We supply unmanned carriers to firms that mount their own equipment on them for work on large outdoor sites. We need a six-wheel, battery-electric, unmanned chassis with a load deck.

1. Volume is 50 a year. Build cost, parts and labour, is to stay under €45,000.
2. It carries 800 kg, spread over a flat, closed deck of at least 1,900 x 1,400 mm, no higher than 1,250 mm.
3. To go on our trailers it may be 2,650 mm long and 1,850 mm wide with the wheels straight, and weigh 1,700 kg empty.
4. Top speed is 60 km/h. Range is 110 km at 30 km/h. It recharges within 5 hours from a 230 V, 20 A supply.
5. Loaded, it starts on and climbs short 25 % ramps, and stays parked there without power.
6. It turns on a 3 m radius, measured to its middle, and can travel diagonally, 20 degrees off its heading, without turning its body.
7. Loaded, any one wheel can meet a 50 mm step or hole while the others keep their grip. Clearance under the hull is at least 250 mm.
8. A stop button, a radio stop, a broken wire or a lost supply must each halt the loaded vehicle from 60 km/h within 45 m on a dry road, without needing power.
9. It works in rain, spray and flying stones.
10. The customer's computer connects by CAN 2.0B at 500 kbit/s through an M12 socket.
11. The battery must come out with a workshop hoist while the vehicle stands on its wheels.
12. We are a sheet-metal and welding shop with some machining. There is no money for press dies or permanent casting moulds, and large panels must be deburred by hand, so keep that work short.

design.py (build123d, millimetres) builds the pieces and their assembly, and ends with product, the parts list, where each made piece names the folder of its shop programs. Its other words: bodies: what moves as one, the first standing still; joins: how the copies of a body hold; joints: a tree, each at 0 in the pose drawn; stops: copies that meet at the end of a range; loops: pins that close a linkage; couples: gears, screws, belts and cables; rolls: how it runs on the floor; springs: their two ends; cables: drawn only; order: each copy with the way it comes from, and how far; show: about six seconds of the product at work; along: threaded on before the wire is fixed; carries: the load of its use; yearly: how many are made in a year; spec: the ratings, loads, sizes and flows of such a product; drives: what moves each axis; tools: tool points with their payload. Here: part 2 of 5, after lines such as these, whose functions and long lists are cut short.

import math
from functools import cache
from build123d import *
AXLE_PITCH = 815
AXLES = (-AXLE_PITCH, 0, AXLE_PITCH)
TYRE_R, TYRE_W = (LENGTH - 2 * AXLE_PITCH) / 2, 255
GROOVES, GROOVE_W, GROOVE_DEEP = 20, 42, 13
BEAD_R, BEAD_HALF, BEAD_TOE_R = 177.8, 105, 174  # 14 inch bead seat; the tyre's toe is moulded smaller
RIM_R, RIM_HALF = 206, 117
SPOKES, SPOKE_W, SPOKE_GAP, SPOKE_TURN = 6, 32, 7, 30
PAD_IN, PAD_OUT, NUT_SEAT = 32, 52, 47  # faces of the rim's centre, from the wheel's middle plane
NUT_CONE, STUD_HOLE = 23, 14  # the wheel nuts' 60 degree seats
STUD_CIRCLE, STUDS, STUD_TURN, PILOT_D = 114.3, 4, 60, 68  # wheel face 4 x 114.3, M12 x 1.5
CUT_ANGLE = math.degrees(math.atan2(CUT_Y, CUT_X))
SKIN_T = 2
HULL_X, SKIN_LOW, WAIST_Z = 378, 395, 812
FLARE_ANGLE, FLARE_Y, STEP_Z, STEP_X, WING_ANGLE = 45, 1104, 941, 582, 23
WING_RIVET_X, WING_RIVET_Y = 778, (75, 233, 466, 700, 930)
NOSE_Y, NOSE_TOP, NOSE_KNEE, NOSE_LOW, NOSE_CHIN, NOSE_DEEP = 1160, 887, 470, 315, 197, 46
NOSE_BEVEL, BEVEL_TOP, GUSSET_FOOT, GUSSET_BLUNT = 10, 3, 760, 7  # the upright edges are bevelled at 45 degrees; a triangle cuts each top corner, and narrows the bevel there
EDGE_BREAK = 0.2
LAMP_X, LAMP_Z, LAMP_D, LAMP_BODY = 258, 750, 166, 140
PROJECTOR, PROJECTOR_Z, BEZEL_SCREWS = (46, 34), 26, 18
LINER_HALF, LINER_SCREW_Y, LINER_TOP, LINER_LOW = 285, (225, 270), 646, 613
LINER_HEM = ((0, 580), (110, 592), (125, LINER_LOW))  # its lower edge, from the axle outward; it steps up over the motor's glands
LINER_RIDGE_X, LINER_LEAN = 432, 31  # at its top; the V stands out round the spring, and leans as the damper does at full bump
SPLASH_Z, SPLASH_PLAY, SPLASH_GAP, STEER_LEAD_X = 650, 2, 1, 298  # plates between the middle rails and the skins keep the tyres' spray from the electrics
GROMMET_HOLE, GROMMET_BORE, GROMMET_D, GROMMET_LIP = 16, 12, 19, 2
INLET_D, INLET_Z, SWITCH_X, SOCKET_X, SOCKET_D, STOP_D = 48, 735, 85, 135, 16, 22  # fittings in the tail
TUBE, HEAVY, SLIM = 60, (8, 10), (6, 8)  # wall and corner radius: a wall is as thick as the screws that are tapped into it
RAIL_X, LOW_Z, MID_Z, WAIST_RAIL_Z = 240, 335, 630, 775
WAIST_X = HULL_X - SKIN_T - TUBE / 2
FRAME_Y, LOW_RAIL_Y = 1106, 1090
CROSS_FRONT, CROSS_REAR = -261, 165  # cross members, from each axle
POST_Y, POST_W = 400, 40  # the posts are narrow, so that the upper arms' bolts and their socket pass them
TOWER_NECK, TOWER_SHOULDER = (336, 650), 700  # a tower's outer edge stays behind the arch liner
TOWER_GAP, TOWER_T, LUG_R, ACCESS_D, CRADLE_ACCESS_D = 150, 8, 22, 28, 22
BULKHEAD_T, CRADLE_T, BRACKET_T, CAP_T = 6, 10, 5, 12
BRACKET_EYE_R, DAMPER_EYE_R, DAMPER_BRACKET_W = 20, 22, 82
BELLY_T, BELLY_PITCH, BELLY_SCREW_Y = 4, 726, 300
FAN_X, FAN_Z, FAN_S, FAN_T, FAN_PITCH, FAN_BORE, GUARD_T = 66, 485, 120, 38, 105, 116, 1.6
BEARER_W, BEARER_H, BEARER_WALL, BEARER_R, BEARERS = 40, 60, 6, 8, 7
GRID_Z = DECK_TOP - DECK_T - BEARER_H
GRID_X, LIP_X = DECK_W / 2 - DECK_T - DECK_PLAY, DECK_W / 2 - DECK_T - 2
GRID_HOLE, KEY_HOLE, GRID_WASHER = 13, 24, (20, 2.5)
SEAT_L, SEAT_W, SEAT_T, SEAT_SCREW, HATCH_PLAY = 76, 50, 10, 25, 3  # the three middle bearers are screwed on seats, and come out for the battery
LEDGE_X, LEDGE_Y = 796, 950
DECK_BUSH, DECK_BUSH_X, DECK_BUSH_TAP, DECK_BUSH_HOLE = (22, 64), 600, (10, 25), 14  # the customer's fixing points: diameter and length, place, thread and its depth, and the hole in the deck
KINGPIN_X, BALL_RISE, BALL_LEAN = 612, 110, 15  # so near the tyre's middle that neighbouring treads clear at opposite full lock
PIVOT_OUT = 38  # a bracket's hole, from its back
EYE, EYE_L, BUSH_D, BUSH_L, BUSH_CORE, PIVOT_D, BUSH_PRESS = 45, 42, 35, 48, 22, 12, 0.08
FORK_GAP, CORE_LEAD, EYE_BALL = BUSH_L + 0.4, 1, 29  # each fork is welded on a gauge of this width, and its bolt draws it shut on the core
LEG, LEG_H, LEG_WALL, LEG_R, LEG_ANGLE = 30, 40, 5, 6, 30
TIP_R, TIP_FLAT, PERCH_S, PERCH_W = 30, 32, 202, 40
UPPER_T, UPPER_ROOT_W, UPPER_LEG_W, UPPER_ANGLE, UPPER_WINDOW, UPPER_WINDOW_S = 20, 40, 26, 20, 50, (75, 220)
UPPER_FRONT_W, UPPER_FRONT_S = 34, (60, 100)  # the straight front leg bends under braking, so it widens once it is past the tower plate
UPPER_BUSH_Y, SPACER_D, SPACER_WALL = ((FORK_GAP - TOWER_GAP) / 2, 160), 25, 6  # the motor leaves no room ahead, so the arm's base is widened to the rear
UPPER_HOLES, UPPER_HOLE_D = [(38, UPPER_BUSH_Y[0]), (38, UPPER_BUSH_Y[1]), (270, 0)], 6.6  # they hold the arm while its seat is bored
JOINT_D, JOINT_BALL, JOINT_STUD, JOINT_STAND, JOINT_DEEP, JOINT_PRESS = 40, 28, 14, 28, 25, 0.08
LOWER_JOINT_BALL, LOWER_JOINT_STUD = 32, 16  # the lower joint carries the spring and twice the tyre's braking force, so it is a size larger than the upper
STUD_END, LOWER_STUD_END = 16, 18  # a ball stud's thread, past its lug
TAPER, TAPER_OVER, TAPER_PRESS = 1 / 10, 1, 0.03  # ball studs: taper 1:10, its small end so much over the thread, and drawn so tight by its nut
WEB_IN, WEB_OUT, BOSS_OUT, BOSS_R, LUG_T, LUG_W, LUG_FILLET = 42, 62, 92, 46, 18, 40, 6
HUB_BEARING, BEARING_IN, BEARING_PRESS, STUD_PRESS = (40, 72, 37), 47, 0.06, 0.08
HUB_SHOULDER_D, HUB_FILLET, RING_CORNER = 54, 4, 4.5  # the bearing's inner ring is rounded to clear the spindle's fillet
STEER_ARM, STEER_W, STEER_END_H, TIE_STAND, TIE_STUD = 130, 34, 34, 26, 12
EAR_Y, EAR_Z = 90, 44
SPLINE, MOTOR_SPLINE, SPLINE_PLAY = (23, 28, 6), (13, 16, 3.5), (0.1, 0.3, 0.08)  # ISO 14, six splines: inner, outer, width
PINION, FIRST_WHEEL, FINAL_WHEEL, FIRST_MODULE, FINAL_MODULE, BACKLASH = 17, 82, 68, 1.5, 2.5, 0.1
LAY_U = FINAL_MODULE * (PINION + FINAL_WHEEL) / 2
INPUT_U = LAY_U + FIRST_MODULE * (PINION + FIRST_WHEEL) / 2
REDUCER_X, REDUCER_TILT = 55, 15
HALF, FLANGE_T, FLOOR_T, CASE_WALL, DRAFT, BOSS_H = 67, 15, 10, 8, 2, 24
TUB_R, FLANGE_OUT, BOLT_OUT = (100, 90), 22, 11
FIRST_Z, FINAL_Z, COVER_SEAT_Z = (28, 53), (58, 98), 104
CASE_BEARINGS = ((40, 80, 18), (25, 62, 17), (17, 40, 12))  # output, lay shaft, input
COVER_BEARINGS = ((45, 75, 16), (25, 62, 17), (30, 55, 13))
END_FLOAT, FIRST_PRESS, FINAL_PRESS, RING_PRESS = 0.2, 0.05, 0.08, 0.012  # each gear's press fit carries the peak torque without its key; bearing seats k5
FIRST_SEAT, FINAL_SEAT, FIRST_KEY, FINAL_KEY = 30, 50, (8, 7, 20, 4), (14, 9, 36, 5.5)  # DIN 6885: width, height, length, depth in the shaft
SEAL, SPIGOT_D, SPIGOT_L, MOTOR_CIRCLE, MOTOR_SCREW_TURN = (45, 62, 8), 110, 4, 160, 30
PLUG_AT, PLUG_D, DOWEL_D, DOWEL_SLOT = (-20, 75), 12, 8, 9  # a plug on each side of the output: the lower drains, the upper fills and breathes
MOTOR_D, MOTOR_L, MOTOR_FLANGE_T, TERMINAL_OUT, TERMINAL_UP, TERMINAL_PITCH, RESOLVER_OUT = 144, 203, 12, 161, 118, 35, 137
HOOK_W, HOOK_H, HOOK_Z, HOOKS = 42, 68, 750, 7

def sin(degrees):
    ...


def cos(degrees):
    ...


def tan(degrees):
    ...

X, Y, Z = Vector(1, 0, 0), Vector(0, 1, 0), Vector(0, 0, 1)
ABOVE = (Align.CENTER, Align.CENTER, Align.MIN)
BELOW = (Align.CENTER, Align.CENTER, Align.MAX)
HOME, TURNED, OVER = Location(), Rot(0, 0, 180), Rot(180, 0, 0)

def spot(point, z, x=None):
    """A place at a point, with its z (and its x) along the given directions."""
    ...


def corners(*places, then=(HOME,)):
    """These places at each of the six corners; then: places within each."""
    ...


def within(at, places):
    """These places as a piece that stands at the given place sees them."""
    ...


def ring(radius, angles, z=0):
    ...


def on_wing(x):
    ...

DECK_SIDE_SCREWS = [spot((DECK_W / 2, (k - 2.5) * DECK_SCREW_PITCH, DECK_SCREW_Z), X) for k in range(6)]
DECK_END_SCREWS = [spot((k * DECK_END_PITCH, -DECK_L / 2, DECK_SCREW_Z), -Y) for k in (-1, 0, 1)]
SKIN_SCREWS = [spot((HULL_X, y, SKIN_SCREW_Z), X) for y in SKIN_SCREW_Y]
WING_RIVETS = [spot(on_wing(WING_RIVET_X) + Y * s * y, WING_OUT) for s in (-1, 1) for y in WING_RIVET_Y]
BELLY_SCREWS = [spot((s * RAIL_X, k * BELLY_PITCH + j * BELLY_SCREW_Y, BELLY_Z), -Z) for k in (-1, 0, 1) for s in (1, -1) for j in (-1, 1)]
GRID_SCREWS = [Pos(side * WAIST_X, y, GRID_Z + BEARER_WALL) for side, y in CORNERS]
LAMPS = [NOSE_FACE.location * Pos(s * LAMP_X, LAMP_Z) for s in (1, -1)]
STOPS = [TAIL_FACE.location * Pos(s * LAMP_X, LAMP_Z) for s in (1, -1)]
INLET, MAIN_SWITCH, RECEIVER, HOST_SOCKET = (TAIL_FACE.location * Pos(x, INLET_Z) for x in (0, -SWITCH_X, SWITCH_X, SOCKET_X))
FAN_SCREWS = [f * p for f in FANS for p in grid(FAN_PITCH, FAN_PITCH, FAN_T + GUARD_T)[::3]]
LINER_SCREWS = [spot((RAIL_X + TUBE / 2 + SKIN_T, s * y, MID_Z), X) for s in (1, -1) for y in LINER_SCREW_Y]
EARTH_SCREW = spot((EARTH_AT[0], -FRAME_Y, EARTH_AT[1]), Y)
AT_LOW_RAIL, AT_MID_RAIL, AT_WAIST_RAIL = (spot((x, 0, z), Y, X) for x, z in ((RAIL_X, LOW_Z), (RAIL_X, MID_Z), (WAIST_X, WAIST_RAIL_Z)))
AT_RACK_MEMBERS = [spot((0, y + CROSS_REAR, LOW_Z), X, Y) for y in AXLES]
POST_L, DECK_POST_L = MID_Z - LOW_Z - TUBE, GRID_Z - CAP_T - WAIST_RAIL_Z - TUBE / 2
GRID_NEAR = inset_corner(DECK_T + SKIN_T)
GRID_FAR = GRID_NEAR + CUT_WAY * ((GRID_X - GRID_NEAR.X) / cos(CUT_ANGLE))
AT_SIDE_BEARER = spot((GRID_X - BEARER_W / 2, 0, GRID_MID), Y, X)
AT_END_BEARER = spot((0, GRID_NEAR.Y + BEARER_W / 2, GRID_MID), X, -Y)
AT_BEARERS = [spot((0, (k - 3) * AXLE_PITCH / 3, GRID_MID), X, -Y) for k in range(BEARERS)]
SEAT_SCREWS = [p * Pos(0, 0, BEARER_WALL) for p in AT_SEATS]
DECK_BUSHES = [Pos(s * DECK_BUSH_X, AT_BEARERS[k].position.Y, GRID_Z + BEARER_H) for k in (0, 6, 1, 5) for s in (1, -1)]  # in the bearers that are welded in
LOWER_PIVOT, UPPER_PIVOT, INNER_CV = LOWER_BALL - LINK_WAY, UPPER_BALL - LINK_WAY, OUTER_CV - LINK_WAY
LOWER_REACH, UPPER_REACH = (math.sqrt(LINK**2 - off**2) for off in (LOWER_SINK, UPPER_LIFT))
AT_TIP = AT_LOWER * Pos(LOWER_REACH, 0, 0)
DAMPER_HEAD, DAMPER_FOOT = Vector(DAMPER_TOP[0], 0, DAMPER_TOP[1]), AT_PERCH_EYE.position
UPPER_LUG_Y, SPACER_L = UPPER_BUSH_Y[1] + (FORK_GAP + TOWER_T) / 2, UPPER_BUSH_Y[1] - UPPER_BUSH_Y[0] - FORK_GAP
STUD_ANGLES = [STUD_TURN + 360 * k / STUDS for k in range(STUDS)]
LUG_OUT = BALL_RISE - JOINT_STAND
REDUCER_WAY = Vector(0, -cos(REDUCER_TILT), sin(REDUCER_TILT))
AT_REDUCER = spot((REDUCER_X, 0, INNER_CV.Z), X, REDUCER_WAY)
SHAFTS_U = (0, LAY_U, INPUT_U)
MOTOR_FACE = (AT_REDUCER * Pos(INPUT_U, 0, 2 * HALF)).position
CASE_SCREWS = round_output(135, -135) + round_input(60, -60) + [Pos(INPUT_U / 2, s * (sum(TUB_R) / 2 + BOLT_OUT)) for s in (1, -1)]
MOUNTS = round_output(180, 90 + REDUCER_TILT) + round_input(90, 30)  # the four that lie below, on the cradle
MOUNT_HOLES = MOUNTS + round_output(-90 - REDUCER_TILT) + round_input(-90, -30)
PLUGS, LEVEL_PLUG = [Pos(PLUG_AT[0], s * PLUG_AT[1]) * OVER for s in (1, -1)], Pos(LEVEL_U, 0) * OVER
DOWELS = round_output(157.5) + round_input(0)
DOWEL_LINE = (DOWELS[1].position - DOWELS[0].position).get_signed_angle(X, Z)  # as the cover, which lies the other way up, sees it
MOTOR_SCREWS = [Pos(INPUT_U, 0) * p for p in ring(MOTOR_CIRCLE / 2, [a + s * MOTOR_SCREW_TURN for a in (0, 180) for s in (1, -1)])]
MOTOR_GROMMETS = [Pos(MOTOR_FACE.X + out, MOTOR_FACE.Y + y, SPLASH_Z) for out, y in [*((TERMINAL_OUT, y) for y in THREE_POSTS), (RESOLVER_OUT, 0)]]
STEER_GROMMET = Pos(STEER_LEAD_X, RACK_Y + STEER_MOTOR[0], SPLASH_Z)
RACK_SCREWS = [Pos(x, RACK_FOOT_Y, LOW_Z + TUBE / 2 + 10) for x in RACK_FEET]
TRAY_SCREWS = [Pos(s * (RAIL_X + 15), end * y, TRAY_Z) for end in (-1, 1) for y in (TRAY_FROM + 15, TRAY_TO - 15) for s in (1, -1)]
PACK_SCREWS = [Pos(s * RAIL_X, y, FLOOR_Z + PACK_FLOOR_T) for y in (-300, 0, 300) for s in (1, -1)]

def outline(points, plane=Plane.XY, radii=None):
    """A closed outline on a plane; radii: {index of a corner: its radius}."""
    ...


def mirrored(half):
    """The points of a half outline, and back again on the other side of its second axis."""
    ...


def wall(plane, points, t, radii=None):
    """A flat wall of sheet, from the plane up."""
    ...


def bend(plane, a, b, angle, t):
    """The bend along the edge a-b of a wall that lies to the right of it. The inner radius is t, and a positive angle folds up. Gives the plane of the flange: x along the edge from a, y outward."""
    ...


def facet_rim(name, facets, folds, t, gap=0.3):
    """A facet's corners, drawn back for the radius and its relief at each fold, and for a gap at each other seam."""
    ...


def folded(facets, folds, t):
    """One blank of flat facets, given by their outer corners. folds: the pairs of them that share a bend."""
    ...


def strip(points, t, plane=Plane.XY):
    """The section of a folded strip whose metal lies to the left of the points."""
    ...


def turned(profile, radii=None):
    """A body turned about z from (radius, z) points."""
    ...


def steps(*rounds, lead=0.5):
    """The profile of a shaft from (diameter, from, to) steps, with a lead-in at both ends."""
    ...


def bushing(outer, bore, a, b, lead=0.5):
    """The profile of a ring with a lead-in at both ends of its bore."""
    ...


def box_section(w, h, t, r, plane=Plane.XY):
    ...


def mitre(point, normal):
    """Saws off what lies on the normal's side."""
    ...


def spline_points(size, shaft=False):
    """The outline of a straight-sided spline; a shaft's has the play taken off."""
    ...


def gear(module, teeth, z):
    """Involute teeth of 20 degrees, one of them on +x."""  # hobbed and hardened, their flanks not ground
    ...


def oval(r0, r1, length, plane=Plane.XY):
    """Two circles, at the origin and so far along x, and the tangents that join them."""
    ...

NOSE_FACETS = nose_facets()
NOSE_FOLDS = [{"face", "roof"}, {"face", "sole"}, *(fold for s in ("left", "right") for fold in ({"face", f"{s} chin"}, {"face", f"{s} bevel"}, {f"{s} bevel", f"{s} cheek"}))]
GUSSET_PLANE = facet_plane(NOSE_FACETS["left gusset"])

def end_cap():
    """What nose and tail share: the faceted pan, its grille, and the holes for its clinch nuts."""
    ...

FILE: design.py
def make_gusset():
    """The triangle at a top corner of nose and tail; it is TIG-welded in with the pan's seams, and dressed."""
    eave, foot, ridge = facet_rim("left gusset", NOSE_FACETS, NOSE_FOLDS, SKIN_T, -0.3)
    rim = [eave, *(foot + (p - foot).normalized() * GUSSET_BLUNT for p in (eave, ridge)), ridge]
    with BuildPart() as gusset:
        wall(Plane.XY.offset(-SKIN_T / 2), [tuple(GUSSET_PLANE.to_local_coords(p))[:2] for p in rim], SKIN_T)
    return gusset.part


def make_nose():
    with BuildPart() as nose:
        add(end_cap())
        with Locations(*LAMPS):
            Hole(LAMP_BODY / 2 + 0.3, 3)
    return nose.part


def make_tail():
    with BuildPart() as tail:
        add(end_cap())
        for places, d in ((STOPS, STOP_D), ([INLET, MAIN_SWITCH], INLET_D), ([HOST_SOCKET, RECEIVER], SOCKET_D)):
            with Locations(*(TURNED * p for p in places)):
                Hole(d / 2 + 0.2, 3)
    return tail.part


def make_arch_liner():
    """Fills the arch under the cowl, and keeps stones from the spring: two broad faces that meet square in plan, and a flange at each end on the middle rail."""
    def on_face(y, z):
        return Vector(LINER_RIDGE_X + (LINER_TOP - z) * tan(LINER_LEAN) - abs(y), y, z)

    x, facets = RAIL_X + TUBE / 2 + SKIN_T, {}
    for name, s in (("front", -1), ("rear", 1)):
        head, foot = (on_face(s * (on_face(0, z).X - x), z) for z in (LINER_TOP, LINER_LOW))
        facets[f"{name} face"] = [on_face(0, LINER_TOP), *(on_face(s * y, z) for y, z in LINER_HEM), foot, head][::s]
        facets[f"{name} flange"] = [head, foot, Vector(x, s * LINER_HALF, LINER_LOW), Vector(x, s * LINER_HALF, LINER_TOP)][::s]
    with BuildPart() as liner:
        folded(facets, [{"front face", "front flange"}, {"front face", "rear face"}, {"rear face", "rear flange"}], SKIN_T)
        with Locations(*LINER_SCREWS):
            Hole(3.5, 4)
    return liner.part


def make_headlamp_body():
    r, bowl = LAMP_D / 2, LAMP_BODY / 2 - 6
    with BuildPart() as body:
        turned([(0, -44), (48, -44), (LAMP_BODY / 2, -18), (LAMP_BODY / 2, 0), (r, 0), (r, 4), (r - 5, 8), (bowl + 4, 8), (bowl + 4, 5), (bowl, 5), (bowl - 4, -12), (40, -32), (0, -38)], {10: 25, 11: 30})
        with Locations((0, 0, -37)):
            Cone(20, 14, 30, align=ABOVE)
        with BuildSketch(Plane.XY.offset(-34)):
            with GridLocations(1, 2 * PROJECTOR_Z, 1, 2):
                RectangleRounded(*PROJECTOR, 12)
        extrude(amount=38)  # the projectors of dipped and main beam
        with Locations((0, 0, -8)):
            Box(2 * bowl - 2, 9, 8, align=ABOVE)  # the bar that carries the diodes
        turned([(bowl - 12, -2), (bowl - 12, -7), (bowl, -7), (bowl, -2)])
        with Locations((0, 0, -2)):
            with PolarLocations(bowl - 7, 16, 360 / 32):
                Box(7, 16, 4, align=ABOVE)  # the segments of the halo
        with Locations((0, 0, 7)):
            with PolarLocations(r - 9, BEZEL_SCREWS):
                Cylinder(2.5, 3, align=ABOVE)
    return body.part


def make_headlamp_lens():
    r = LAMP_BODY / 2 - 2
    with BuildPart() as lens:
        with BuildSketch(Plane.XZ):
            with BuildLine():
                Polyline((r, 8), (r, 5), (r - 4, 5))
                RadiusArc((r - 4, 5), (0, 15), -210)
                Line((0, 15), (0, 18))
                RadiusArc((0, 18), (r, 8), 236)
            make_face()
        revolve(axis=Axis.Z)
    return lens.part


def make_ring_nut(d, outer, high):
    """Draws a fitting against the back of a panel."""
    with BuildPart() as nut:
        with Locations((0, 0, -SKIN_T)):
            Cylinder(outer / 2, high, align=BELOW)
            Hole(d / 2)
    return nut.part


# ---------------------------------------------------------------- wheels

def make_tyre():
    half = TYRE_W / 2
    side = [(BEAD_TOE_R, BEAD_HALF - 16), (BEAD_TOE_R, BEAD_HALF), (RIM_R + 1, BEAD_HALF), (RIM_R + 3, RIM_HALF)]
    with BuildPart() as tyre:
        with BuildSketch(Plane.XZ) as section:
            with BuildLine():
                Polyline(*side)
                ThreePointArc(side[-1], (275, half), (TYRE_R - 16, half - 9))
                ThreePointArc((TYRE_R - 16, half - 9), (TYRE_R, 0), (TYRE_R - 16, 9 - half))
                ThreePointArc((TYRE_R - 16, 9 - half), (275, -half), (side[-1][0], -RIM_HALF))
                Polyline(*((r, -z) for r, z in side))
                Polyline(*((r, -z) for r, z in mirrored_z([side[0], (225, BEAD_HALF - 4), (275, half - 12), (TYRE_R - 46, half - 20), (TYRE_R - 34, half - 34)])))
            make_face()
        revolve(axis=Axis.Z)
        add(tread_grooves(), mode=Mode.SUBTRACT)
    return tyre.part


def mirrored_z(half):
    return [*half, *((r, -z) for r, z in reversed(half))]


def tread_grooves():
    half, floor = TYRE_W / 2 + 5, TYRE_R - GROOVE_DEEP
    middle = [(-14, -half), (26, -38), (-26, 38), (14, half)]
    with BuildPart() as groove:
        wall(Plane.YZ.offset(floor - 40), [(c - GROOVE_W / 2, w) for c, w in middle] + [(c + GROOVE_W / 2, w) for c, w in reversed(middle)], 60)
        with BuildSketch(Plane.XZ):
            with BuildLine():
                Polyline(*mirrored_z([(0, half + 1), (floor - 20, half + 1), (floor - 1, 38)]), close=True)
            make_face()
        revolve(axis=Axis.Z, mode=Mode.SUBTRACT)
    return [groove.part.rotate(Axis.Z, 360 * (k + 0.25) / GROOVES) for k in range(GROOVES)]


CAP_CATCH, CAP_BARB = 8, 0.5
CONE_DEEP = (NUT_CONE - STUD_HOLE) / 2 / tan(30)


def make_rim():
    well, seat, bore, catch = 156, BEAD_R - 6, PILOT_D / 2 + 0.05, PAD_OUT - CAP_CATCH
    inside = [(RIM_R - 7, RIM_HALF), (RIM_R - 9, RIM_HALF - 4), (RIM_R - 15, RIM_HALF - 4), (RIM_R - 18, BEAD_HALF + 4), (seat + 4, BEAD_HALF + 2), (seat, 78), (well, 72), (well, -15), (seat, -35), (seat, -BEAD_HALF - 5), (RIM_R - 7, -RIM_HALF)]
    outside = [(RIM_R, -RIM_HALF), (RIM_R, -BEAD_HALF), (BEAD_R, -BEAD_HALF), (BEAD_R, -32), (well + 6, -12), (well + 6, 66), (BEAD_R, 72), (BEAD_R, BEAD_HALF), (RIM_R, BEAD_HALF), (RIM_R, RIM_HALF)]
    spoke = [(50, PAD_IN + 2), (50, PAD_OUT - 1), (66, PAD_OUT + 1), (seat, RIM_HALF), (RIM_R - 4, RIM_HALF), (RIM_R - 4, BEAD_HALF + 2), (seat + 2, BEAD_HALF + 1), (seat + 2, RIM_HALF - 26), (76, PAD_IN + 2)]
    groove = [(60, PAD_OUT + 1), (74, PAD_OUT - 3), (seat + 2, RIM_HALF - 8), (RIM_R - 9, RIM_HALF - 6), (RIM_R - 9, RIM_HALF + 1), (60, RIM_HALF + 1)]
    with BuildPart() as rim:
        turned(inside + outside)
        turned([(bore, PAD_IN), (72, PAD_IN), (72, PAD_OUT - 6), (66, PAD_OUT), (bore, PAD_OUT), (bore, catch), (bore + 1, catch), (bore + 1, catch - 4), (bore, catch - 4)])
        with Locations(spot((well + 2, 0, 52), (-sin(30), 0, cos(30)))):
            Cylinder(4, 26, align=ABOVE)  # the valve
        for k in range(SPOKES):
            plane = Plane.XZ.rotated((0, 0, SPOKE_TURN + 360 * k / SPOKES))
            extrude(outline(spoke, plane), amount=SPOKE_W / 2, both=True)
            extrude(outline(groove, plane), amount=SPOKE_GAP / 2, both=True, mode=Mode.SUBTRACT)
        with Locations(*ring(STUD_CIRCLE / 2, STUD_ANGLES, PAD_IN)):
            Cylinder(18, PAD_OUT - PAD_IN + 2, align=ABOVE)
        with Locations(*ring(STUD_CIRCLE / 2, STUD_ANGLES, NUT_SEAT)):
            Cylinder(14.5, 40, align=ABOVE, mode=Mode.SUBTRACT)
            Cone(STUD_HOLE / 2, NUT_CONE / 2, CONE_DEEP, align=BELOW, mode=Mode.SUBTRACT)
            Hole(STUD_HOLE / 2, 20)
    return rim.part


def make_centre_cap():
    r, end = PILOT_D / 2, -CAP_CATCH - 3
    with BuildPart() as cap:
        turned([(0, 4), (36, 4), (38, 2), (38, 0), (r, 0), (r, -CAP_CATCH), (r + CAP_BARB, -CAP_CATCH), (r - 0.5, end), (r - 1.5, end), (r - 1.5, 1), (0, 1)])
        for a in range(0, 180, 45):
            Box(PILOT_D + 4, 3, -end, rotation=(0, 0, a), align=BELOW, mode=Mode.SUBTRACT)  # slits between its eight legs
    return cap.part


def make_wheel_nut():
    with BuildPart() as nut:
        with BuildSketch():
            RegularPolygon(9.5, 6, major_radius=False)
        extrude(amount=9)
        turned([(0, -CONE_DEEP), (STUD_HOLE / 2, -CONE_DEEP), (NUT_CONE / 2, 0), (NUT_CONE / 2, 1), (9.3, 1), (9.3, 15), (0, 15)], {5: 5})
        with Locations((0, 0, 12)):
            Cylinder(6, 12 + CONE_DEEP, align=BELOW, mode=Mode.SUBTRACT)
    return nut.part


# ---------------------------------------------------------------- frame and deck grid

def frame_tube(size, length, holes=()):
    """A length of frame tube along z, with holes tapped in the near wall."""
    with BuildPart() as tube:
        extrude(box_section(TUBE, TUBE, *size), amount=length / 2, both=True)
        for places, d in holes:
            with Locations(*places):
                Hole(d / 2, 20)
    return tube.part


def make_lower_rail():
    """Cross holes at the axles let in the lowest screw of each reducer, and its key."""
    ways_in = [spot((RAIL_X + s * TUBE / 2, y, (AT_REDUCER * MOUNTS[1]).position.Z), X * s) for y in AXLES for s in (1, -1)]
    with BuildPart() as rail:
        add(frame_tube(HEAVY, 2 * LOW_RAIL_Y, [(within(AT_LOW_RAIL, BELLY_SCREWS), 8), (within(AT_LOW_RAIL, ways_in), CRADLE_ACCESS_D)]))
        ends, holes = rail.edges().group_by(Axis.Z), rail.edges().filter_by(GeomType.CIRCLE).filter_by(lambda e: abs(2 * e.radius - CRADLE_ACCESS_D) < 0.01)
        chamfer(ends[0] + ends[-1] + holes, EDGE_BREAK)
    return rail.part


def make_middle_rail():
    return frame_tube(HEAVY, 2 * FRAME_Y, [(within(AT_MID_RAIL, PACK_SCREWS), 8), (within(AT_MID_RAIL, TRAY_SCREWS + corners(*LINER_SCREWS)), 6)])


def make_waist_rail():
    return frame_tube(SLIM, 2 * FRAME_Y, [(within(AT_WAIST_RAIL, SKIN_SCREWS), 6)])


def make_cross_member():
    return frame_tube(HEAVY, 2 * RAIL_X - TUBE)


def make_rack_member():
    return frame_tube(HEAVY, 2 * RAIL_X - TUBE, [(within(AT_RACK_MEMBERS[1], RACK_SCREWS), 8)])


def make_frame_post():
    with BuildPart() as tube:
        extrude(box_section(POST_W, TUBE, *SLIM), amount=POST_L / 2, both=True)
    return tube.part


def make_deck_post():
    return frame_tube(SLIM, DECK_POST_L)


def make_post_cap():
    with BuildPart() as cap:
        with BuildSketch():
            RectangleRounded(TUBE - 4, TUBE - 4, SLIM[1] - 2)
            Circle(5, mode=Mode.SUBTRACT)
        extrude(amount=CAP_T)
    return cap.part


def tower_plate(hole):
    """Ties the three rails together beside a half shaft, and carries the upper arm."""
    inner, outer, low = RAIL_X - TUBE / 2, RAIL_X + TUBE / 2, LOW_Z + TUBE / 2
    under, over, top = MID_Z - TUBE / 2, MID_Z + TUBE / 2, WAIST_RAIL_Z - TUBE / 2
    with BuildPart() as plate:
        plane = Plane.XZ.offset(-TOWER_T / 2)
        wall(plane, [(inner + 4, low), (outer, low), (outer + 40, UPPER_PIVOT.Z - 30), TOWER_NECK, (WAIST_X + 26, TOWER_SHOULDER), (WAIST_X + 26, top), (WAIST_X - 50, top), (outer, over), (outer, under), (inner + 4, under)], TOWER_T, {2: 40, 3: 60, 4: 30})
        with Locations(spot(UPPER_PIVOT, Y)):
            Hole(hole / 2)
        with Locations(spot(DAMPER_HEAD, Y)):
            Hole(ACCESS_D / 2)  # lets in the damper's bolt and the socket
    return plate.part


def make_tower_plate():
    return tower_plate(PIVOT_D + 0.3)


def make_rear_tower_plate():
    return tower_plate(SPACER_D + 0.2)


def make_upper_lug():
    """Hangs from a middle rail behind the upper arm's rear bush."""
    inner, outer, under = RAIL_X - TUBE / 2, RAIL_X + TUBE / 2, MID_Z - TUBE / 2
    x, z = UPPER_PIVOT.X + LUG_R, UPPER_PIVOT.Z - LUG_R
    with BuildPart() as lug:
        wall(Plane.XZ.offset(-TOWER_T / 2), [(inner + 4, under), (x - 2 * LUG_R, z), (x, z), (x, UPPER_PIVOT.Z + LUG_R), (outer + 6, under)], TOWER_T, {1: LUG_R, 2: LUG_R})
        with Locations(spot(UPPER_PIVOT, Y)):
            Hole(PIVOT_D / 2 + 0.15)
    return lug.part


def make_cradle():
    """The plate that a reducer is lowered into and screwed to."""
    plane, low, high = Plane.YZ, LOW_Z - TUBE / 2 + 8, LOW_Z + TUBE / 2
    front, rear, motor = CROSS_FRONT + TUBE / 2, CROSS_REAR - TUBE / 2, MOTOR_FACE
    out, drop = [r + 3 for r in TUB_R], INNER_CV.Z - 10
    with BuildPart() as cradle:
        wall(plane, [(front, low), (rear, low), (rear, high), (rear - 13, high + 20), (rear - 13, drop), (0, drop), (motor.Y, motor.Z - 8), (front - 58, motor.Z - 8), (front - 58, high), (front, high)], CRADLE_T)
        extrude(oval(*out, INPUT_U, Plane((0, 0, INNER_CV.Z), REDUCER_WAY, X)), amount=CRADLE_T, mode=Mode.SUBTRACT)
        with Locations(*(AT_REDUCER * p for p in MOUNTS)):
            Hole(5, 100)
    return cradle.part


def make_bulkhead():
    x, top = HULL_X - 10, WAIST_RAIL_Z + TUBE / 2
    plane = Plane((0, -FRAME_Y, 0), X, -Y)
    with BuildPart() as plate:
        wall(plane, mirrored([(-NOSE_CHIN - 10, LOW_Z - 16), (-x, NOSE_KNEE), (-x, top)]), BULKHEAD_T, {1: 30, 4: 30})
        with BuildSketch(plane):
            with Locations((-LAMP_X + 10, LAMP_Z - 15), (LAMP_X - 10, LAMP_Z - 15)):
                Circle(45)
            with Locations((0, INLET_Z)):
                RectangleRounded(2 * SOCKET_X + 30, 80, 20)
            with Locations((-UPPER_PIVOT.X, UPPER_PIVOT.Z), (UPPER_PIVOT.X, UPPER_PIVOT.Z)):
                Circle(ACCESS_D / 2)  # lets in an upper arm's bolt and the socket
            with Locations((-FAN_X, FAN_Z), (FAN_X, FAN_Z)):
                Circle(FAN_BORE / 2)
        extrude(amount=BULKHEAD_T, mode=Mode.SUBTRACT)
        with Locations(*FAN_SCREWS):
            Hole(2, 60)
        with Locations(EARTH_SCREW):
            Hole(3, 2 * BULKHEAD_T)
    return plate.part


def tangent(point, centre, r, side):
    """Where a line from a point touches a circle."""
    away = point - centre
    return centre + (away.normalized() * r).rotate(Axis.Z, side * math.degrees(math.acos(r / away.length)))


def clevis(width, reach, r, shift=0):
    """A folded U round a bush that lies along y at the origin; its back lies at x = -reach, shifted along z. Each cheek runs from both ends of the back straight to its eye of radius r."""
    t, plane, half = BRACKET_T, Plane((-reach, 0, shift), Y, X), FORK_GAP / 2 - BRACKET_T
    with BuildPart() as u:
        wall(plane, mirrored([(-half, -width / 2), (-half, width / 2)]), t)
        for s in (-1, 1):
            cheek = bend(plane, (s * half, s * width / 2), (s * half, -s * width / 2), 90, t)
            eye = Vector(*tuple(cheek.to_local_coords(Vector(0, 0, 0)))[:2])
            a, b = tangent(Vector(0, t), eye, r, -1), tangent(Vector(width, t), eye, r, 1)
            with BuildSketch(cheek):
                with BuildLine():
                    Polyline(a, (0, t), (0, 0), (width, 0), (width, t), b)
                    ThreePointArc(b, eye + Y * r, a)
                make_face()
                with Locations(eye):
                    Circle(PIVOT_D / 2 + 0.15, mode=Mode.SUBTRACT)
            extrude(amount=t)
    return u.part


def make_pivot_bracket():
    """Braking bends its cheeks sideways, so its back is as high as the rail; the weld runs all round, and fills the grooves at the rail's corners."""
    return clevis(TUBE, PIVOT_OUT, BRACKET_EYE_R)


def make_damper_bracket():
    """Its back reaches in past the waist rail as far as the eye does, so that the spring's thrust stays inside the cheeks."""
    return clevis(DAMPER_BRACKET_W, WAIST_RAIL_Z - TUBE / 2 - DAMPER_HEAD.Z, DAMPER_EYE_R, DAMPER_BRACKET_W / 2 - DAMPER_EYE_R)


def make_cable_hook():
    """Holds the looms against a waist rail."""
    x = WAIST_X - TUBE / 2
    with BuildPart() as hook:
        extrude(strip([(x - HOOK_W, HOOK_Z + HOOK_H), (x - HOOK_W, HOOK_Z), (x, HOOK_Z), (x, HOOK_Z + 25)], SKIN_T, Plane.XZ), amount=15, both=True)
    return hook.part


SPLASH_X, TOWER_Y = (RAIL_X + TUBE / 2, HULL_X - SKIN_T - SPLASH_PLAY), TOWER_GAP / 2 + TOWER_T


def splash_plate(start, end, grommets):
    """Lies along a middle rail, from and to so far from an axle; turned over, it serves the other side."""
    start, end = start + SPLASH_GAP, end - SPLASH_GAP
    with BuildPart() as plate:
        wall(Plane.XY.offset(-SKIN_T / 2), [(SPLASH_X[0], start), (SPLASH_X[0], end), (SPLASH_X[1], end), (SPLASH_X[1], start)], SKIN_T, {2: 3, 3: 3})
        with Locations(*((p.position.X, p.position.Y) for p in grommets)):
            Hole(GROMMET_HOLE / 2)
    return plate.part


def make_front_splash_plate():
    return splash_plate(AXLE_PITCH - FRAME_Y, -TOWER_Y, MOTOR_GROMMETS)


def make_splash_plate():
    return splash_plate(TOWER_Y, AXLE_PITCH - TOWER_Y, [STEER_GROMMET, *(Pos(0, AXLE_PITCH) * p for p in MOTOR_GROMMETS)])


def make_rear_splash_plate():
    return splash_plate(TOWER_Y, FRAME_Y - AXLE_PITCH, [STEER_GROMMET])


def make_grommet():
    with BuildPart() as grommet:
        with Locations((0, 0, GROMMET_LIP / 2), (0, 0, -SKIN_T - GROMMET_LIP / 2)):
            Cylinder(GROMMET_D / 2, GROMMET_LIP)
        fillet(grommet.edges().filter_by(GeomType.CIRCLE), 0.4 * GROMMET_LIP)
        Cylinder(GROMMET_HOLE / 2, SKIN_T, align=BELOW)
        Hole(GROMMET_BORE / 2)
    return grommet.part


def make_belly_plate():
    with BuildPart() as plate:
        with BuildSketch():
            RectangleRounded(2 * RAIL_X + TUBE - 8, BELLY_PITCH - 4, 8)
            with GridLocations(2 * RAIL_X, 2 * BELLY_SCREW_Y, 2, 2):
                Circle(4.5, mode=Mode.SUBTRACT)
        extrude(amount=BELLY_T)
    return plate.part


def bearer(start, end, turns=(0, 0)):
    """A length of grid tube along z. start and end hold for its outer face, +x; it is mitred for the turns that the rim makes there."""
    extrude(box_section(BEARER_W, BEARER_H, BEARER_WALL, BEARER_R, Plane.XY.offset(start)), amount=end - start)
    for at, way, turn in zip((start, end), (-1, 1), turns):
        if turn:
            mitre((BEARER_W / 2, 0, at), (-sin(turn / 2), 0, way * cos(turn / 2)))


def make_side_bearer():
    with BuildPart() as tube:
        bearer(GRID_FAR.Y, -GRID_FAR.Y, (90 - CUT_ANGLE, 90 - CUT_ANGLE))
        with Locations(*within(AT_SIDE_BEARER, DECK_SIDE_SCREWS)):
            Hole(3, 12)
    return tube.part


def make_end_bearer():
    with BuildPart() as tube:
        bearer(-GRID_NEAR.X, GRID_NEAR.X, (CUT_ANGLE, CUT_ANGLE))
        with Locations(*within(AT_END_BEARER, DECK_END_SCREWS)):
            Hole(3, 14)
    return tube.part


def make_corner_bearer():
    with BuildPart() as tube:
        bearer(0, (GRID_FAR - GRID_NEAR).length, (CUT_ANGLE, 90 - CUT_ANGLE))
    return tube.part


def bush_holes():
    """Let two deck bushes through a bearer."""
    with Locations(*within(AT_BEARERS[0], DECK_BUSHES[:2])):
        Hole(DECK_BUSH[0] / 2 + 0.1, BEARER_H + 1)


def make_cross_bearer():
    with BuildPart() as tube:
        bearer(BEARER_W - GRID_X, GRID_X - BEARER_W)
        bush_holes()
    return tube.part


def screwed_bearer(half, screws):
    with BuildPart() as tube:
        bearer(-half, half)
        with Locations(*within(AT_BEARERS[3], screws)):
            Hole(GRID_HOLE / 2, 10)
            Cylinder(KEY_HOLE / 2, BEARER_H, align=ABOVE, mode=Mode.SUBTRACT)  # for the screw's washer and the key
    return tube.part


def make_axle_bearer():
    with BuildPart() as tube:
        add(screwed_bearer(GRID_X - BEARER_W, GRID_SCREWS[2:4]))
        bush_holes()
    return tube.part


def make_hatch_bearer():
    """Its ends stay open, and drain."""
    return screwed_bearer(GRID_X - BEARER_W - HATCH_PLAY, GRID_SCREWS[2:4] + SEAT_SCREWS[2:4])


def make_bearer_seat():
    with BuildPart() as seat:
        with BuildSketch():
            with Locations((SEAT_L / 2 - SEAT_SCREW, 0)):
                RectangleRounded(SEAT_L, SEAT_W, 5)
            Circle(5, mode=Mode.SUBTRACT)
        extrude(amount=-SEAT_T)
    return seat.part


def make_deck_bush():
    """Takes a screw of the customer's equipment. It stands out below its bearer, and is welded there, so that no bead lifts the deck."""
    with BuildPart() as bush:
        Cylinder(DECK_BUSH[0] / 2, DECK_BUSH[1], align=BELOW)
        Hole(DECK_BUSH_TAP[0] / 2, DECK_BUSH_TAP[1])
    return bush.part


def make_ledge():
    """Hangs under a side bearer and takes the wing's rivets."""
    a, b = (on_wing(x) + Z * (SKIN_T / cos(WING_ANGLE)) for x in (WING_RIVET_X - 13, LEDGE_X))
    with BuildPart() as ledge:
        extrude(strip([(a.X, a.Z), (b.X, b.Z), (b.X, GRID_Z)], SKIN_T, Plane.XZ), amount=LEDGE_Y, both=True)
        with Locations(*WING_RIVETS):
            Hole(2.5, 5)
    return ledge.part

# ---------------------------------------------------------------- reducer and motor

def case_half(pockets, stock=0):
    """The casting of one half, its back on z = 0 and its flange at z = HALF. pockets: the bearings' seats. stock: what the pattern has to be machined away."""
    lean = tan(DRAFT)

    def drafted(out, z0, z1, sense=1):
        return loft([oval(*(r + out - sense * lean * (z1 - z) for r in TUB_R), INPUT_U, Plane.XY.offset(z)) for z in (z0, z1)], ruled=True, mode=Mode.PRIVATE)

    under = HALF - FLANGE_T
    with BuildPart() as half:
        add(drafted(0, -stock, under))
        add(drafted(FLANGE_OUT + lean * stock, under - stock, HALF + stock))
        add(drafted(lean * stock - CASE_WALL, FLOOR_T, HALF + stock), mode=Mode.SUBTRACT)
        fillet(half.edges().filter_by_position(Axis.Z, FLOOR_T, FLOOR_T), 4)
        extrude(oval(22, 22, INPUT_U, Plane.XY.offset(FLOOR_T)), amount=pockets[0][2] - FLOOR_T - 2, taper=DRAFT)  # a web from boss to boss
        for u, d, high in pockets:
            with Locations((u, 0, FLOOR_T)):
                Cone(d / 2 + 10, d / 2 + 10 - lean * (high + stock - FLOOR_T), high + stock - FLOOR_T, align=ABOVE)
        for u, d, high in pockets[:1]:
            for a in (60, 135, 225, 300):
                with Locations(Pos(u, 0, FLOOR_T) * Rot(0, 0, a) * Pos(TUB_R[0] - 30, 0)):
                    Wedge(54, 10, 8, 0, 1, 54, 7, rotation=(90, 0, 0), align=(Align.CENTER, Align.MIN, Align.CENTER))
    return half.part


CASE_POCKETS = [(u, b[1], BOSS_H) for u, b in zip(SHAFTS_U, CASE_BEARINGS)]
COVER_POCKETS = [(u, b[1], 2 * HALF - COVER_SEAT_Z) for u, b in zip(SHAFTS_U, COVER_BEARINGS)]
MOTOR_BOSS_H, MOTOR_TAP_DEEP, RELIEF = 26, 16, 1


def flipped(places, z):
    """Places on the reducer as the cover, which lies the other way up, sees them."""
    return [Pos(p.position.X, -p.position.Y, z) for p in places]


def case_casting(stock=0):
    with BuildPart() as case:
        add(case_half(CASE_POCKETS, stock))
    return case.part


def cover_casting(stock=0):
    with BuildPart() as cover:
        add(case_half(COVER_POCKETS, stock))
        with Locations(*flipped(MOTOR_SCREWS, FLOOR_T - 1)):
            Cone(9, 8, MOTOR_BOSS_H - FLOOR_T + 1, align=ABOVE)
    return cover.part


def bearing_seat(u, d, top, floor, relieved=True):
    with Locations((u, 0, floor)):
        Cylinder(d / 2, top - floor, align=ABOVE, mode=Mode.SUBTRACT)
        if relieved:
            Cylinder(d / 2 - 4, RELIEF, align=BELOW, mode=Mode.SUBTRACT)  # the floor touches the outer ring only
    with Locations((u, 0, top)):
        Cone(d / 2, d / 2 + 0.5, 0.5, align=BELOW, mode=Mode.SUBTRACT)


def make_reducer_case():
    with BuildPart() as case:
        add(case_casting())
        for u, (_, d, w) in zip(SHAFTS_U, CASE_BEARINGS):
            bearing_seat(u, d, BOSS_H, BOSS_H - w)
        for places, d in ((CASE_SCREWS, 8), (MOUNT_HOLES, 11), (DOWELS, DOWEL_D)):
            with Locations(*(p * Pos(0, 0, HALF) for p in places)):
                Hole(d / 2, FLANGE_T + 1)
        with Locations(*PLUGS, LEVEL_PLUG):
            Hole(PLUG_D / 2, FLOOR_T + 1)
    return case.part


def make_reducer_cover():  # flange sealant closes the split and the motor's flange
    top = 2 * HALF - COVER_SEAT_Z
    with BuildPart() as cover:
        add(cover_casting())
        for u, (_, d, w) in zip(SHAFTS_U, COVER_BEARINGS):
            bearing_seat(u, d, top, top - w - END_FLOAT, u == LAY_U)
        Hole(SEAL[1] / 2, top)
        with Locations((INPUT_U, 0, 0)):
            Hole(COVER_BEARINGS[2][1] / 2 - 4, top)
            Hole(SPIGOT_D / 2, SPIGOT_L)
        for places, d in ((CASE_SCREWS, 9), (MOUNT_HOLES, 11), (DOWELS[:1], DOWEL_D)):
            with Locations(*flipped(places, HALF)):
                Hole(d / 2, FLANGE_T + 1)
        with BuildSketch(*flipped(DOWELS[1:], HALF)):
            SlotOverall(DOWEL_SLOT, DOWEL_D, rotation=DOWEL_LINE)  # the second dowel only sets the angle
        extrude(amount=-FLANGE_T - 1, mode=Mode.SUBTRACT)
        with Locations(*flipped(MOTOR_SCREWS, 0)):
            Hole(4, MOTOR_TAP_DEEP)
            Hole(3.4, MOTOR_TAP_DEEP + 4)
    return cover.part


def tip_d(module, teeth):
    return module * (teeth + 2)


INPUT_TEETH, LAY_TEETH = (FIRST_Z[0] - 1, FIRST_Z[1] + 1), (FINAL_Z[0] - 2, FINAL_Z[1] + 2)
INPUT_STEPS = [(17 + RING_PRESS, BOSS_H - 12, BOSS_H), (21, BOSS_H, INPUT_TEETH[0]), (tip_d(FIRST_MODULE, PINION), *INPUT_TEETH), (21, INPUT_TEETH[1], 80), (36, 80, COVER_SEAT_Z), (30 + RING_PRESS, COVER_SEAT_Z, 124)]
LAY_STEPS = [(25 + RING_PRESS, BOSS_H - 17, BOSS_H), (FIRST_SEAT + FIRST_PRESS, BOSS_H, FIRST_Z[1]), (36, FIRST_Z[1], LAY_TEETH[0]), (tip_d(FINAL_MODULE, PINION), *LAY_TEETH), (32, LAY_TEETH[1], COVER_SEAT_Z), (25 + RING_PRESS, COVER_SEAT_Z, COVER_SEAT_Z + 17)]
OUTPUT_STEPS = [(40 + RING_PRESS, BOSS_H - 18, BOSS_H), (48, BOSS_H, 50), (58, 50, FINAL_Z[0]), (FINAL_SEAT + FINAL_PRESS, FINAL_Z[0], COVER_SEAT_Z), (45 + RING_PRESS, COVER_SEAT_Z, 2 * HALF)]
INPUT_SOCKET, OUTPUT_SOCKET = (22, 30), (43, 55)  # depth of the spline, and of the hole
RUN_OUT, MOUTH_LEAD = 6, 1  # the splines are slotted into a groove of this width, 1 over their outer diameter
RELEASE = (SPLINE[1] + 1 - SPLINE[0]) / 2  # a 45 degree ramp behind the output's spline shuts the snap ring when the half shaft is levered out


def cut_teeth(module, teeth, z0, z1):
    with BuildSketch(Plane.XY.offset(z0)) as gaps:
        Circle(module * (teeth / 2 + 2))
        add(gear(module, teeth, 0), mode=Mode.SUBTRACT)
    extrude(gaps.sketch, amount=z1 - z0, mode=Mode.SUBTRACT)


def spline_socket(size, top, depths):
    extrude(outline(spline_points(size), Plane.XY.offset(top)), amount=depths[0], dir=-Z, mode=Mode.SUBTRACT)
    with Locations((0, 0, top)):
        Cylinder(size[0] / 2, depths[1], align=BELOW, mode=Mode.SUBTRACT)


def blind_spline(size, top, depths):
    """A socket with a lead-in, and a groove for the tool and its chips behind the spline."""
    spline_socket(size, top, depths)
    with Locations((0, 0, top)):
        Cone(size[0] / 2, size[0] / 2 + MOUTH_LEAD, MOUTH_LEAD, align=BELOW, mode=Mode.SUBTRACT)
    with Locations((0, 0, top - depths[0])):
        Cylinder((size[1] + 1) / 2, RUN_OUT, align=BELOW, mode=Mode.SUBTRACT)


def key_place(key, seat, z):
    return spot((seat / 2 - key[3], 0, sum(z) / 2), X, Z)


def keyseat(key, seat, z):
    with BuildSketch(Plane(key_place(key, seat, z))) as slot:
        SlotOverall(key[2], key[0])
    extrude(slot.sketch, amount=key[1], mode=Mode.SUBTRACT)


def make_input_pinion():
    with BuildPart() as pinion:
        turned(steps(*INPUT_STEPS))
        cut_teeth(FIRST_MODULE, PINION, *INPUT_TEETH)
        blind_spline(MOTOR_SPLINE, INPUT_STEPS[-1][2], INPUT_SOCKET)
    return pinion.part


def make_lay_pinion():
    with BuildPart() as pinion:
        turned(steps(*LAY_STEPS))
        cut_teeth(FINAL_MODULE, PINION, *LAY_TEETH)
        keyseat(FIRST_KEY, FIRST_SEAT, FIRST_Z)
    return pinion.part


def make_output_shaft():
    with BuildPart() as shaft:
        turned(steps(*OUTPUT_STEPS))
        keyseat(FINAL_KEY, FINAL_SEAT, FINAL_Z)
        blind_spline(SPLINE, 2 * HALF, OUTPUT_SOCKET)
        with Locations((0, 0, 2 * HALF - OUTPUT_SOCKET[0])):
            Cone(SPLINE[0] / 2 + RELEASE, SPLINE[0] / 2, RELEASE, align=ABOVE, mode=Mode.SUBTRACT)
    return shaft.part


def keyway_to(key, seat):
    return seat / 2 - key[3] + key[1] + 0.3


WHEEL_HOLES = {FIRST_WHEEL: (39, 20), FINAL_WHEEL: (54, 25)}  # six lightening holes: radius, diameter


def gear_wheel(module, teeth, z, seat, key):
    width = z[1] - z[0]
    with BuildPart() as wheel:
        extrude(gear(module, teeth, 0), amount=width)
        revolve(outline([(0, 0), (seat / 2 + 0.8, 0), (seat / 2, 0.8), (seat / 2, width - 0.8), (seat / 2 + 0.8, width), (0, width)], Plane.XZ), Axis.Z, mode=Mode.SUBTRACT)
        Box(keyway_to(key, seat), key[0], width, align=(Align.MIN, Align.CENTER, Align.MIN), mode=Mode.SUBTRACT)
        with Locations(*ring(WHEEL_HOLES[teeth][0], range(30, 360, 60))):
            Hole(WHEEL_HOLES[teeth][1] / 2)
    return wheel.part


def make_first_wheel():
    return gear_wheel(FIRST_MODULE, FIRST_WHEEL, FIRST_Z, FIRST_SEAT, FIRST_KEY)


def make_final_wheel():
    return gear_wheel(FINAL_MODULE, FINAL_WHEEL, FINAL_Z, FINAL_SEAT, FINAL_KEY)


def make_key(key):
    with BuildPart() as bar:
        with BuildSketch():
            SlotOverall(key[2], key[0])
        extrude(amount=key[1])
    return bar.part


def make_ring(bore, outer, width):
    with BuildPart() as part:
        Cylinder(outer / 2, width, align=ABOVE)
        Hole(bore / 2)
    return part.part


def race(size, rows, face, land, play, radii=None):
    """One ring of a ball bearing; face and land: shares of the way from bore to outside."""
    bore, outer, width = size

    def r(share):
        return (bore + share * (outer - bore)) / 2

    half = 0.2 * width / rows
    track = [(radius, width * (k + 0.5) / rows + side * (half + play)) for k in range(rows) for radius, side in ((r(land), -1), (r(0.8) + play, -1), (r(0.8) + play, 1), (r(land), 1))]
    with BuildPart() as part:
        turned([(r(face), width), (r(face), 0), (r(land), 0), *track, (r(land), width)], radii)
    return part.part


def make_inner_ring(size):
    return race(size, 1, 0, 0.3, 0)


def make_hub_inner_ring():
    bore, outer, _ = HUB_BEARING
    return race(HUB_BEARING, 2, 0, (HUB_SHOULDER_D - bore) / (outer - bore), 0, {0: RING_CORNER, 1: RING_CORNER})


def make_outer_ring(size, rows=1):
    return race(size, rows, 1, 0.7, 0.02)


def make_output_seal():
    r, h, w = SEAL[0] / 2, (SEAL[1] - SEAL[0]) / 2, SEAL[2]  # h is the room between shaft and housing
    ring = [(0.93, 0), (1, 0.1), (1, 0.9), (0.93, 1), (0.76, 1), (0.72, 0.95), (0.72, 0.28)]
    # the lip touches the shaft at 0.72 of the width: steep (45 deg) on the oil side, shallow (25 deg) on the air side
    lip = [(0.3, 0.28), (0.36, 0.88), (0.23, 0.95), (0, 0.72), (0.205, 0.28), (0.22, 0)]
    with BuildPart() as seal:
        with BuildSketch(Plane.XZ):
            with BuildLine():
                Polyline(*[(r + a * h, b * w) for a, b in ring], *[(r + a * w, b * w) for a, b in lip], close=True)
            make_face()
        revolve(axis=Axis.Z)
    return seal.part


def make_oil_plug():
    with BuildPart() as plug:
        turned([(0, -10), (PLUG_D / 2, -10), (PLUG_D / 2, 0), (8.5, 0), (8.5, 3), (0, 3)])
        with BuildSketch(Plane.XY.offset(3)):
            RegularPolygon(3, 6, major_radius=False)
        extrude(amount=-6, mode=Mode.SUBTRACT)
    return plug.part


ROTOR_D, ROTOR_Z = 94, (40, 145)


def make_motor_stator():
    """Its flange lies on z = 0; +x is up."""
    r = MOTOR_D / 2
    with BuildPart() as terminal:
        hexagon(22, 0, 6)
        Cylinder(7, TERMINAL_UP - r - 22, align=ABOVE)
        hexagon(17, 12, 19)
    with BuildPart() as motor:
        turned([(0, -SPIGOT_L), (SPIGOT_D / 2 - 0.02, -SPIGOT_L), (SPIGOT_D / 2 - 0.02, 0), (TUB_R[1], 0), (TUB_R[1], MOTOR_FLANGE_T), (r, MOTOR_FLANGE_T), (r, MOTOR_L - 24), (r + 1, MOTOR_L - 24), (r + 1, MOTOR_L - 6), (r - 5, MOTOR_L), (60, MOTOR_L), (60, MOTOR_L + 8), (0, MOTOR_L + 8)])
        with Locations((r - 4, 0, TERMINAL_OUT + 5)):
            Box(52, 98, 74)  # terminal box
        with Locations(*(spot((r + 22, k * TERMINAL_PITCH, TERMINAL_OUT), X) for k in (-1, 0, 1))):
            add(terminal.part)
        with Locations(spot((r + 22, 0, RESOLVER_OUT), X)):
            Cylinder(6, 12, align=ABOVE)  # resolver plug
        with Locations(*ring(60, (180, 60, -60), MOTOR_L)):
            Cylinder(6, 8, align=ABOVE)
            Cylinder(3.5, 11, align=ABOVE)  # ears and screws of the end cap
        with Locations(*ring(r - 1, (55, -55, 125, -125), MOTOR_L - 6)):
            Cylinder(7, 40, align=BELOW)
            Cylinder(4, 4, align=ABOVE)  # ribs and screws of the end shield
        with Locations(*(p for turn in (90 - REDUCER_TILT, 90 + REDUCER_TILT) for p in ring(MOTOR_CIRCLE / 2, [turn + a + s * MOTOR_SCREW_TURN for a in (0, 180) for s in (1, -1)]))):
            Hole(4.5, MOTOR_FLANGE_T)
        revolve(outline([(0, -SPIGOT_L), (12.55, -SPIGOT_L), (12.55, ROTOR_Z[0] - 0.2), (ROTOR_D / 2 + 0.7, ROTOR_Z[0] - 0.2), (ROTOR_D / 2 + 0.7, ROTOR_Z[1] + 0.2), (12.55, ROTOR_Z[1] + 0.2), (12.55, MOTOR_L - 10), (0, MOTOR_L - 10)], Plane.XZ), Axis.Z, mode=Mode.SUBTRACT)
    return motor.part


def make_motor_rotor():
    shoulder = INPUT_STEPS[-1][2] - 2 * HALF + 1
    with BuildPart() as rotor:
        turned(steps((25, shoulder, ROTOR_Z[0]), (ROTOR_D, *ROTOR_Z), (25, ROTOR_Z[1], MOTOR_L - 12)))
        extrude(outline(spline_points(MOTOR_SPLINE, True), Plane.XY.offset(shoulder)), amount=INPUT_SOCKET[0] - 1, dir=-Z)
    return rotor.part


# ---------------------------------------------------------------- suspension, hub, brake and steering

def seat_with_lead_ins(d, length, x=0):
    r, half = d / 2, length / 2
    revolve(outline([(x + a, z) for a, z in mirrored_z([(0, half), (r + 0.5, half), (r, half - 0.5)])], Plane.XZ), Axis((x, 0, 0), Z), mode=Mode.SUBTRACT)


def make_pivot_eye():
    with BuildPart() as eye:
        Box(EYE, EYE, EYE_L)
        seat_with_lead_ins(BUSH_D, EYE_L)
    return eye.part


LEG_L = (LOWER_REACH - EYE / 2) / cos(LEG_ANGLE) - TIP_FLAT
PERCH_HALF = (LOWER_REACH - PERCH_S) * tan(LEG_ANGLE) - LEG / 2 / cos(LEG_ANGLE)
AT_LEGS = [AT_TIP * spot(Vector(-cos(LEG_ANGLE), s * sin(LEG_ANGLE), 0) * TIP_FLAT, (-cos(LEG_ANGLE), s * sin(LEG_ANGLE), 0), (sin(LEG_ANGLE), s * cos(LEG_ANGLE), 0)) for s in (-1, 1)]


def make_arm_leg():
    with BuildPart() as leg:
        extrude(box_section(LEG, LEG_H, LEG_WALL, LEG_R), amount=LEG_L + LEG)
        mitre((0, 0, LEG_L), (-sin(LEG_ANGLE), 0, cos(LEG_ANGLE)))
    return leg.part


def make_arm_perch():
    """Spans the two legs under the damper."""
    with BuildPart() as perch:
        extrude(box_section(PERCH_W, LEG_H, LEG_WALL, LEG_R), amount=PERCH_HALF + LEG, both=True)
        for s in (1, -1):
            mitre((0, 0, s * PERCH_HALF), (sin(LEG_ANGLE), 0, s * cos(LEG_ANGLE)))
    return perch.part


def tip_outline():
    flat = Vector(-cos(LEG_ANGLE), sin(LEG_ANGLE)) * TIP_FLAT + Vector(sin(LEG_ANGLE), cos(LEG_ANGLE)) * (LEG / 2 + 1)
    with BuildSketch() as sketch:
        with BuildLine():
            Polyline((0, TIP_R), (flat.X, TIP_R), (-TIP_FLAT / cos(LEG_ANGLE), 0), (flat.X, -TIP_R), (0, -TIP_R))
            ThreePointArc((0, -TIP_R), (TIP_R, 0), (0, TIP_R))
        make_face()
    return sketch.sketch


def make_arm_tip():
    with BuildPart() as tip:
        extrude(tip_outline(), amount=LEG_H / 2, both=True)
        seat_with_lead_ins(JOINT_D, LEG_H)
    return tip.part


def make_upper_eye():
    with BuildPart() as eye:
        turned(bushing(EYE, BUSH_D, -EYE_L / 2, EYE_L / 2))
    return eye.part


def make_upper_arm():
    """A fork round the spring; the same plate, turned over, serves the other side."""
    root, apex, (near, far) = EYE / 2, UPPER_REACH + TIP_R / sin(UPPER_ANGLE), UPPER_WINDOW_S
    (a, b), (c, d) = ((y - UPPER_ROOT_W / 2, y + UPPER_ROOT_W / 2) for y in UPPER_BUSH_Y)
    knee, heel, front = apex + a / tan(UPPER_ANGLE), EYE, -UPPER_WINDOW - UPPER_FRONT_W
    slope = (d + a) / (knee - heel)
    inner = d - UPPER_LEG_W * math.hypot(1, slope)
    outside = [(root, a), *zip(UPPER_FRONT_S, (a, front)), (apex + front / tan(UPPER_ANGLE), front), (apex, 0), (knee, -a), (heel, d), (root, d)]
    inside = [(root, c), (heel + (inner - c) / slope, c), (far, inner - slope * (far - heel)), (far, -UPPER_WINDOW), (near, -UPPER_WINDOW), (near - 30, b), (root, b)]
    with BuildPart() as arm:
        extrude(outline(outside + inside, radii={1: 40, 2: 40, 3: 80, 4: TIP_R, 5: 80, 6: 40, 9: 20, 10: 36, 11: 48, 12: 30, 13: 20}), amount=UPPER_T / 2, both=True)
        seat_with_lead_ins(JOINT_D, UPPER_T, UPPER_REACH)
        with Locations(*UPPER_HOLES):
            Hole(UPPER_HOLE_D / 2)
    return arm.part


def make_bush_outer():
    with BuildPart() as bush:
        Cylinder((BUSH_D + BUSH_PRESS) / 2, EYE_L)
        Hole(BUSH_CORE / 2 + 0.02)
    return bush.part


def make_bush_core():
    with BuildPart() as core:
        Cylinder(BUSH_CORE / 2, BUSH_L)
        chamfer(core.edges().filter_by(GeomType.CIRCLE), CORE_LEAD)
        Hole(PIVOT_D / 2 + 0.05)
    return core.part


def make_eye_joint():
    with BuildPart() as sleeve:
        add(make_bush_outer())
        Sphere(EYE_BALL / 2 + 0.02, mode=Mode.SUBTRACT)
    return sleeve.part


def make_eye_joint_ball():
    with BuildPart() as ball:
        add(make_bush_core())
        Sphere(EYE_BALL / 2)
        Hole(PIVOT_D / 2 + 0.05)
    return ball.part


def make_bush_spacer():
    """Welded through the rear tower between an upper arm's two bushes, so that their bolt clamps through solid metal."""
    with BuildPart() as spacer:
        Cylinder(SPACER_D / 2, SPACER_L)
        Hole(SPACER_D / 2 - SPACER_WALL)
    return spacer.part


def make_ball_joint_socket(ball):
    r = (JOINT_D + JOINT_PRESS) / 2
    with BuildPart() as socket:
        turned([(0, -JOINT_DEEP - 3), (r + 3, -JOINT_DEEP - 3), (r + 3, -JOINT_DEEP), (r, -JOINT_DEEP), (r, 6), (r - 1, 7), (0, 7)])
        Sphere(ball / 2 + 0.03, mode=Mode.SUBTRACT)
    return socket.part


def taper_d(d, deep):
    """The seat of a stud with a thread of d, so deep in its lug from the ball's side."""
    return d + TAPER_OVER + TAPER * (LUG_T - deep)


def ball_stud(ball, stand, d, past=STUD_END):
    """Its taper ends 2 short of the lug's far face, so that the nut draws it tight."""
    end, tip = stand + LUG_T - 2, stand + LUG_T + past
    with BuildPart() as stud:
        Sphere(ball / 2)
        turned([(0, 0), (ball / 4, 0), (ball / 4, stand - 8), ((taper_d(d, -3) + TAPER_PRESS) / 2, stand - 3), ((taper_d(d, LUG_T - 2) + TAPER_PRESS) / 2, end), (d / 2, end), (d / 2, tip), (0, tip)])
    return stud.part


def make_ball_joint_stud():
    return ball_stud(JOINT_BALL, JOINT_STAND, JOINT_STUD)


def make_lower_ball_stud():
    return ball_stud(LOWER_JOINT_BALL, JOINT_STAND, LOWER_JOINT_STUD, LOWER_STUD_END)


def knuckle_casting(stock=0):
    """x points to the tail, y up, z outward from the kingpin. stock: what is left for machining."""
    lug_in, arm = LUG_OUT - LUG_T, (-TIE_STAND - LUG_T, -TIE_STAND)
    with BuildPart() as knuckle:
        with BuildSketch(Plane.XY.offset(WEB_IN)):
            Circle(BOSS_R + 4)
            add(outline(mirrored([(-BOSS_R, 0), (-LUG_W / 2, LUG_OUT)])))
            add(outline(mirrored([(-BOSS_R, 0), (-LUG_W / 2, -LUG_OUT)])))
            add(outline([(20, arm[0]), (STEER_ARM + STEER_W / 2, arm[0]), (STEER_ARM + STEER_W / 2, arm[0] + STEER_END_H), (30, 30)]))
            for s in (1, -1):
                add(oval(26, 13, math.hypot(EAR_Y, EAR_Z), Plane((0, 0, 0), (-EAR_Y, s * EAR_Z, 0), Z)))
        extrude(amount=WEB_OUT - WEB_IN)
        with Locations((0, 0, WEB_OUT)):
            Cylinder(BOSS_R, BOSS_OUT + stock - WEB_OUT, align=ABOVE)
        fillet(knuckle.edges(Select.LAST).filter_by(GeomType.CIRCLE).sort_by(Axis.Z)[0], 3)
        for x, (y0, y1), z, w in ((0, (lug_in, LUG_OUT), -BALL_LEAN, LUG_W), (0, (-LUG_OUT, -lug_in), BALL_LEAN, LUG_W), (STEER_ARM, arm, 0, STEER_W)):
            with BuildSketch(Plane((x, y0, z), Z, Y)):
                Circle(w / 2)
                Rectangle(WEB_IN - z, w, align=(Align.MIN, Align.CENTER))
            extrude(amount=y1 - y0)
        roots = [(0, lug_in, WEB_IN), (0, -lug_in, WEB_IN), (STEER_ARM, arm[1], WEB_IN)]
        fillet([knuckle.edges().filter_by(Axis.X).sort_by_distance(p)[0] for p in roots], LUG_FILLET)
    return knuckle.part


KNUCKLE_STUDS = [spot((0, LUG_OUT, -BALL_LEAN), Y), spot((0, -LUG_OUT, BALL_LEAN), -Y), spot((STEER_ARM, -TIE_STAND, 0), Y)]
KNUCKLE_THREADS = (JOINT_STUD, LOWER_JOINT_STUD, TIE_STUD)
SHOULDER_D = 62
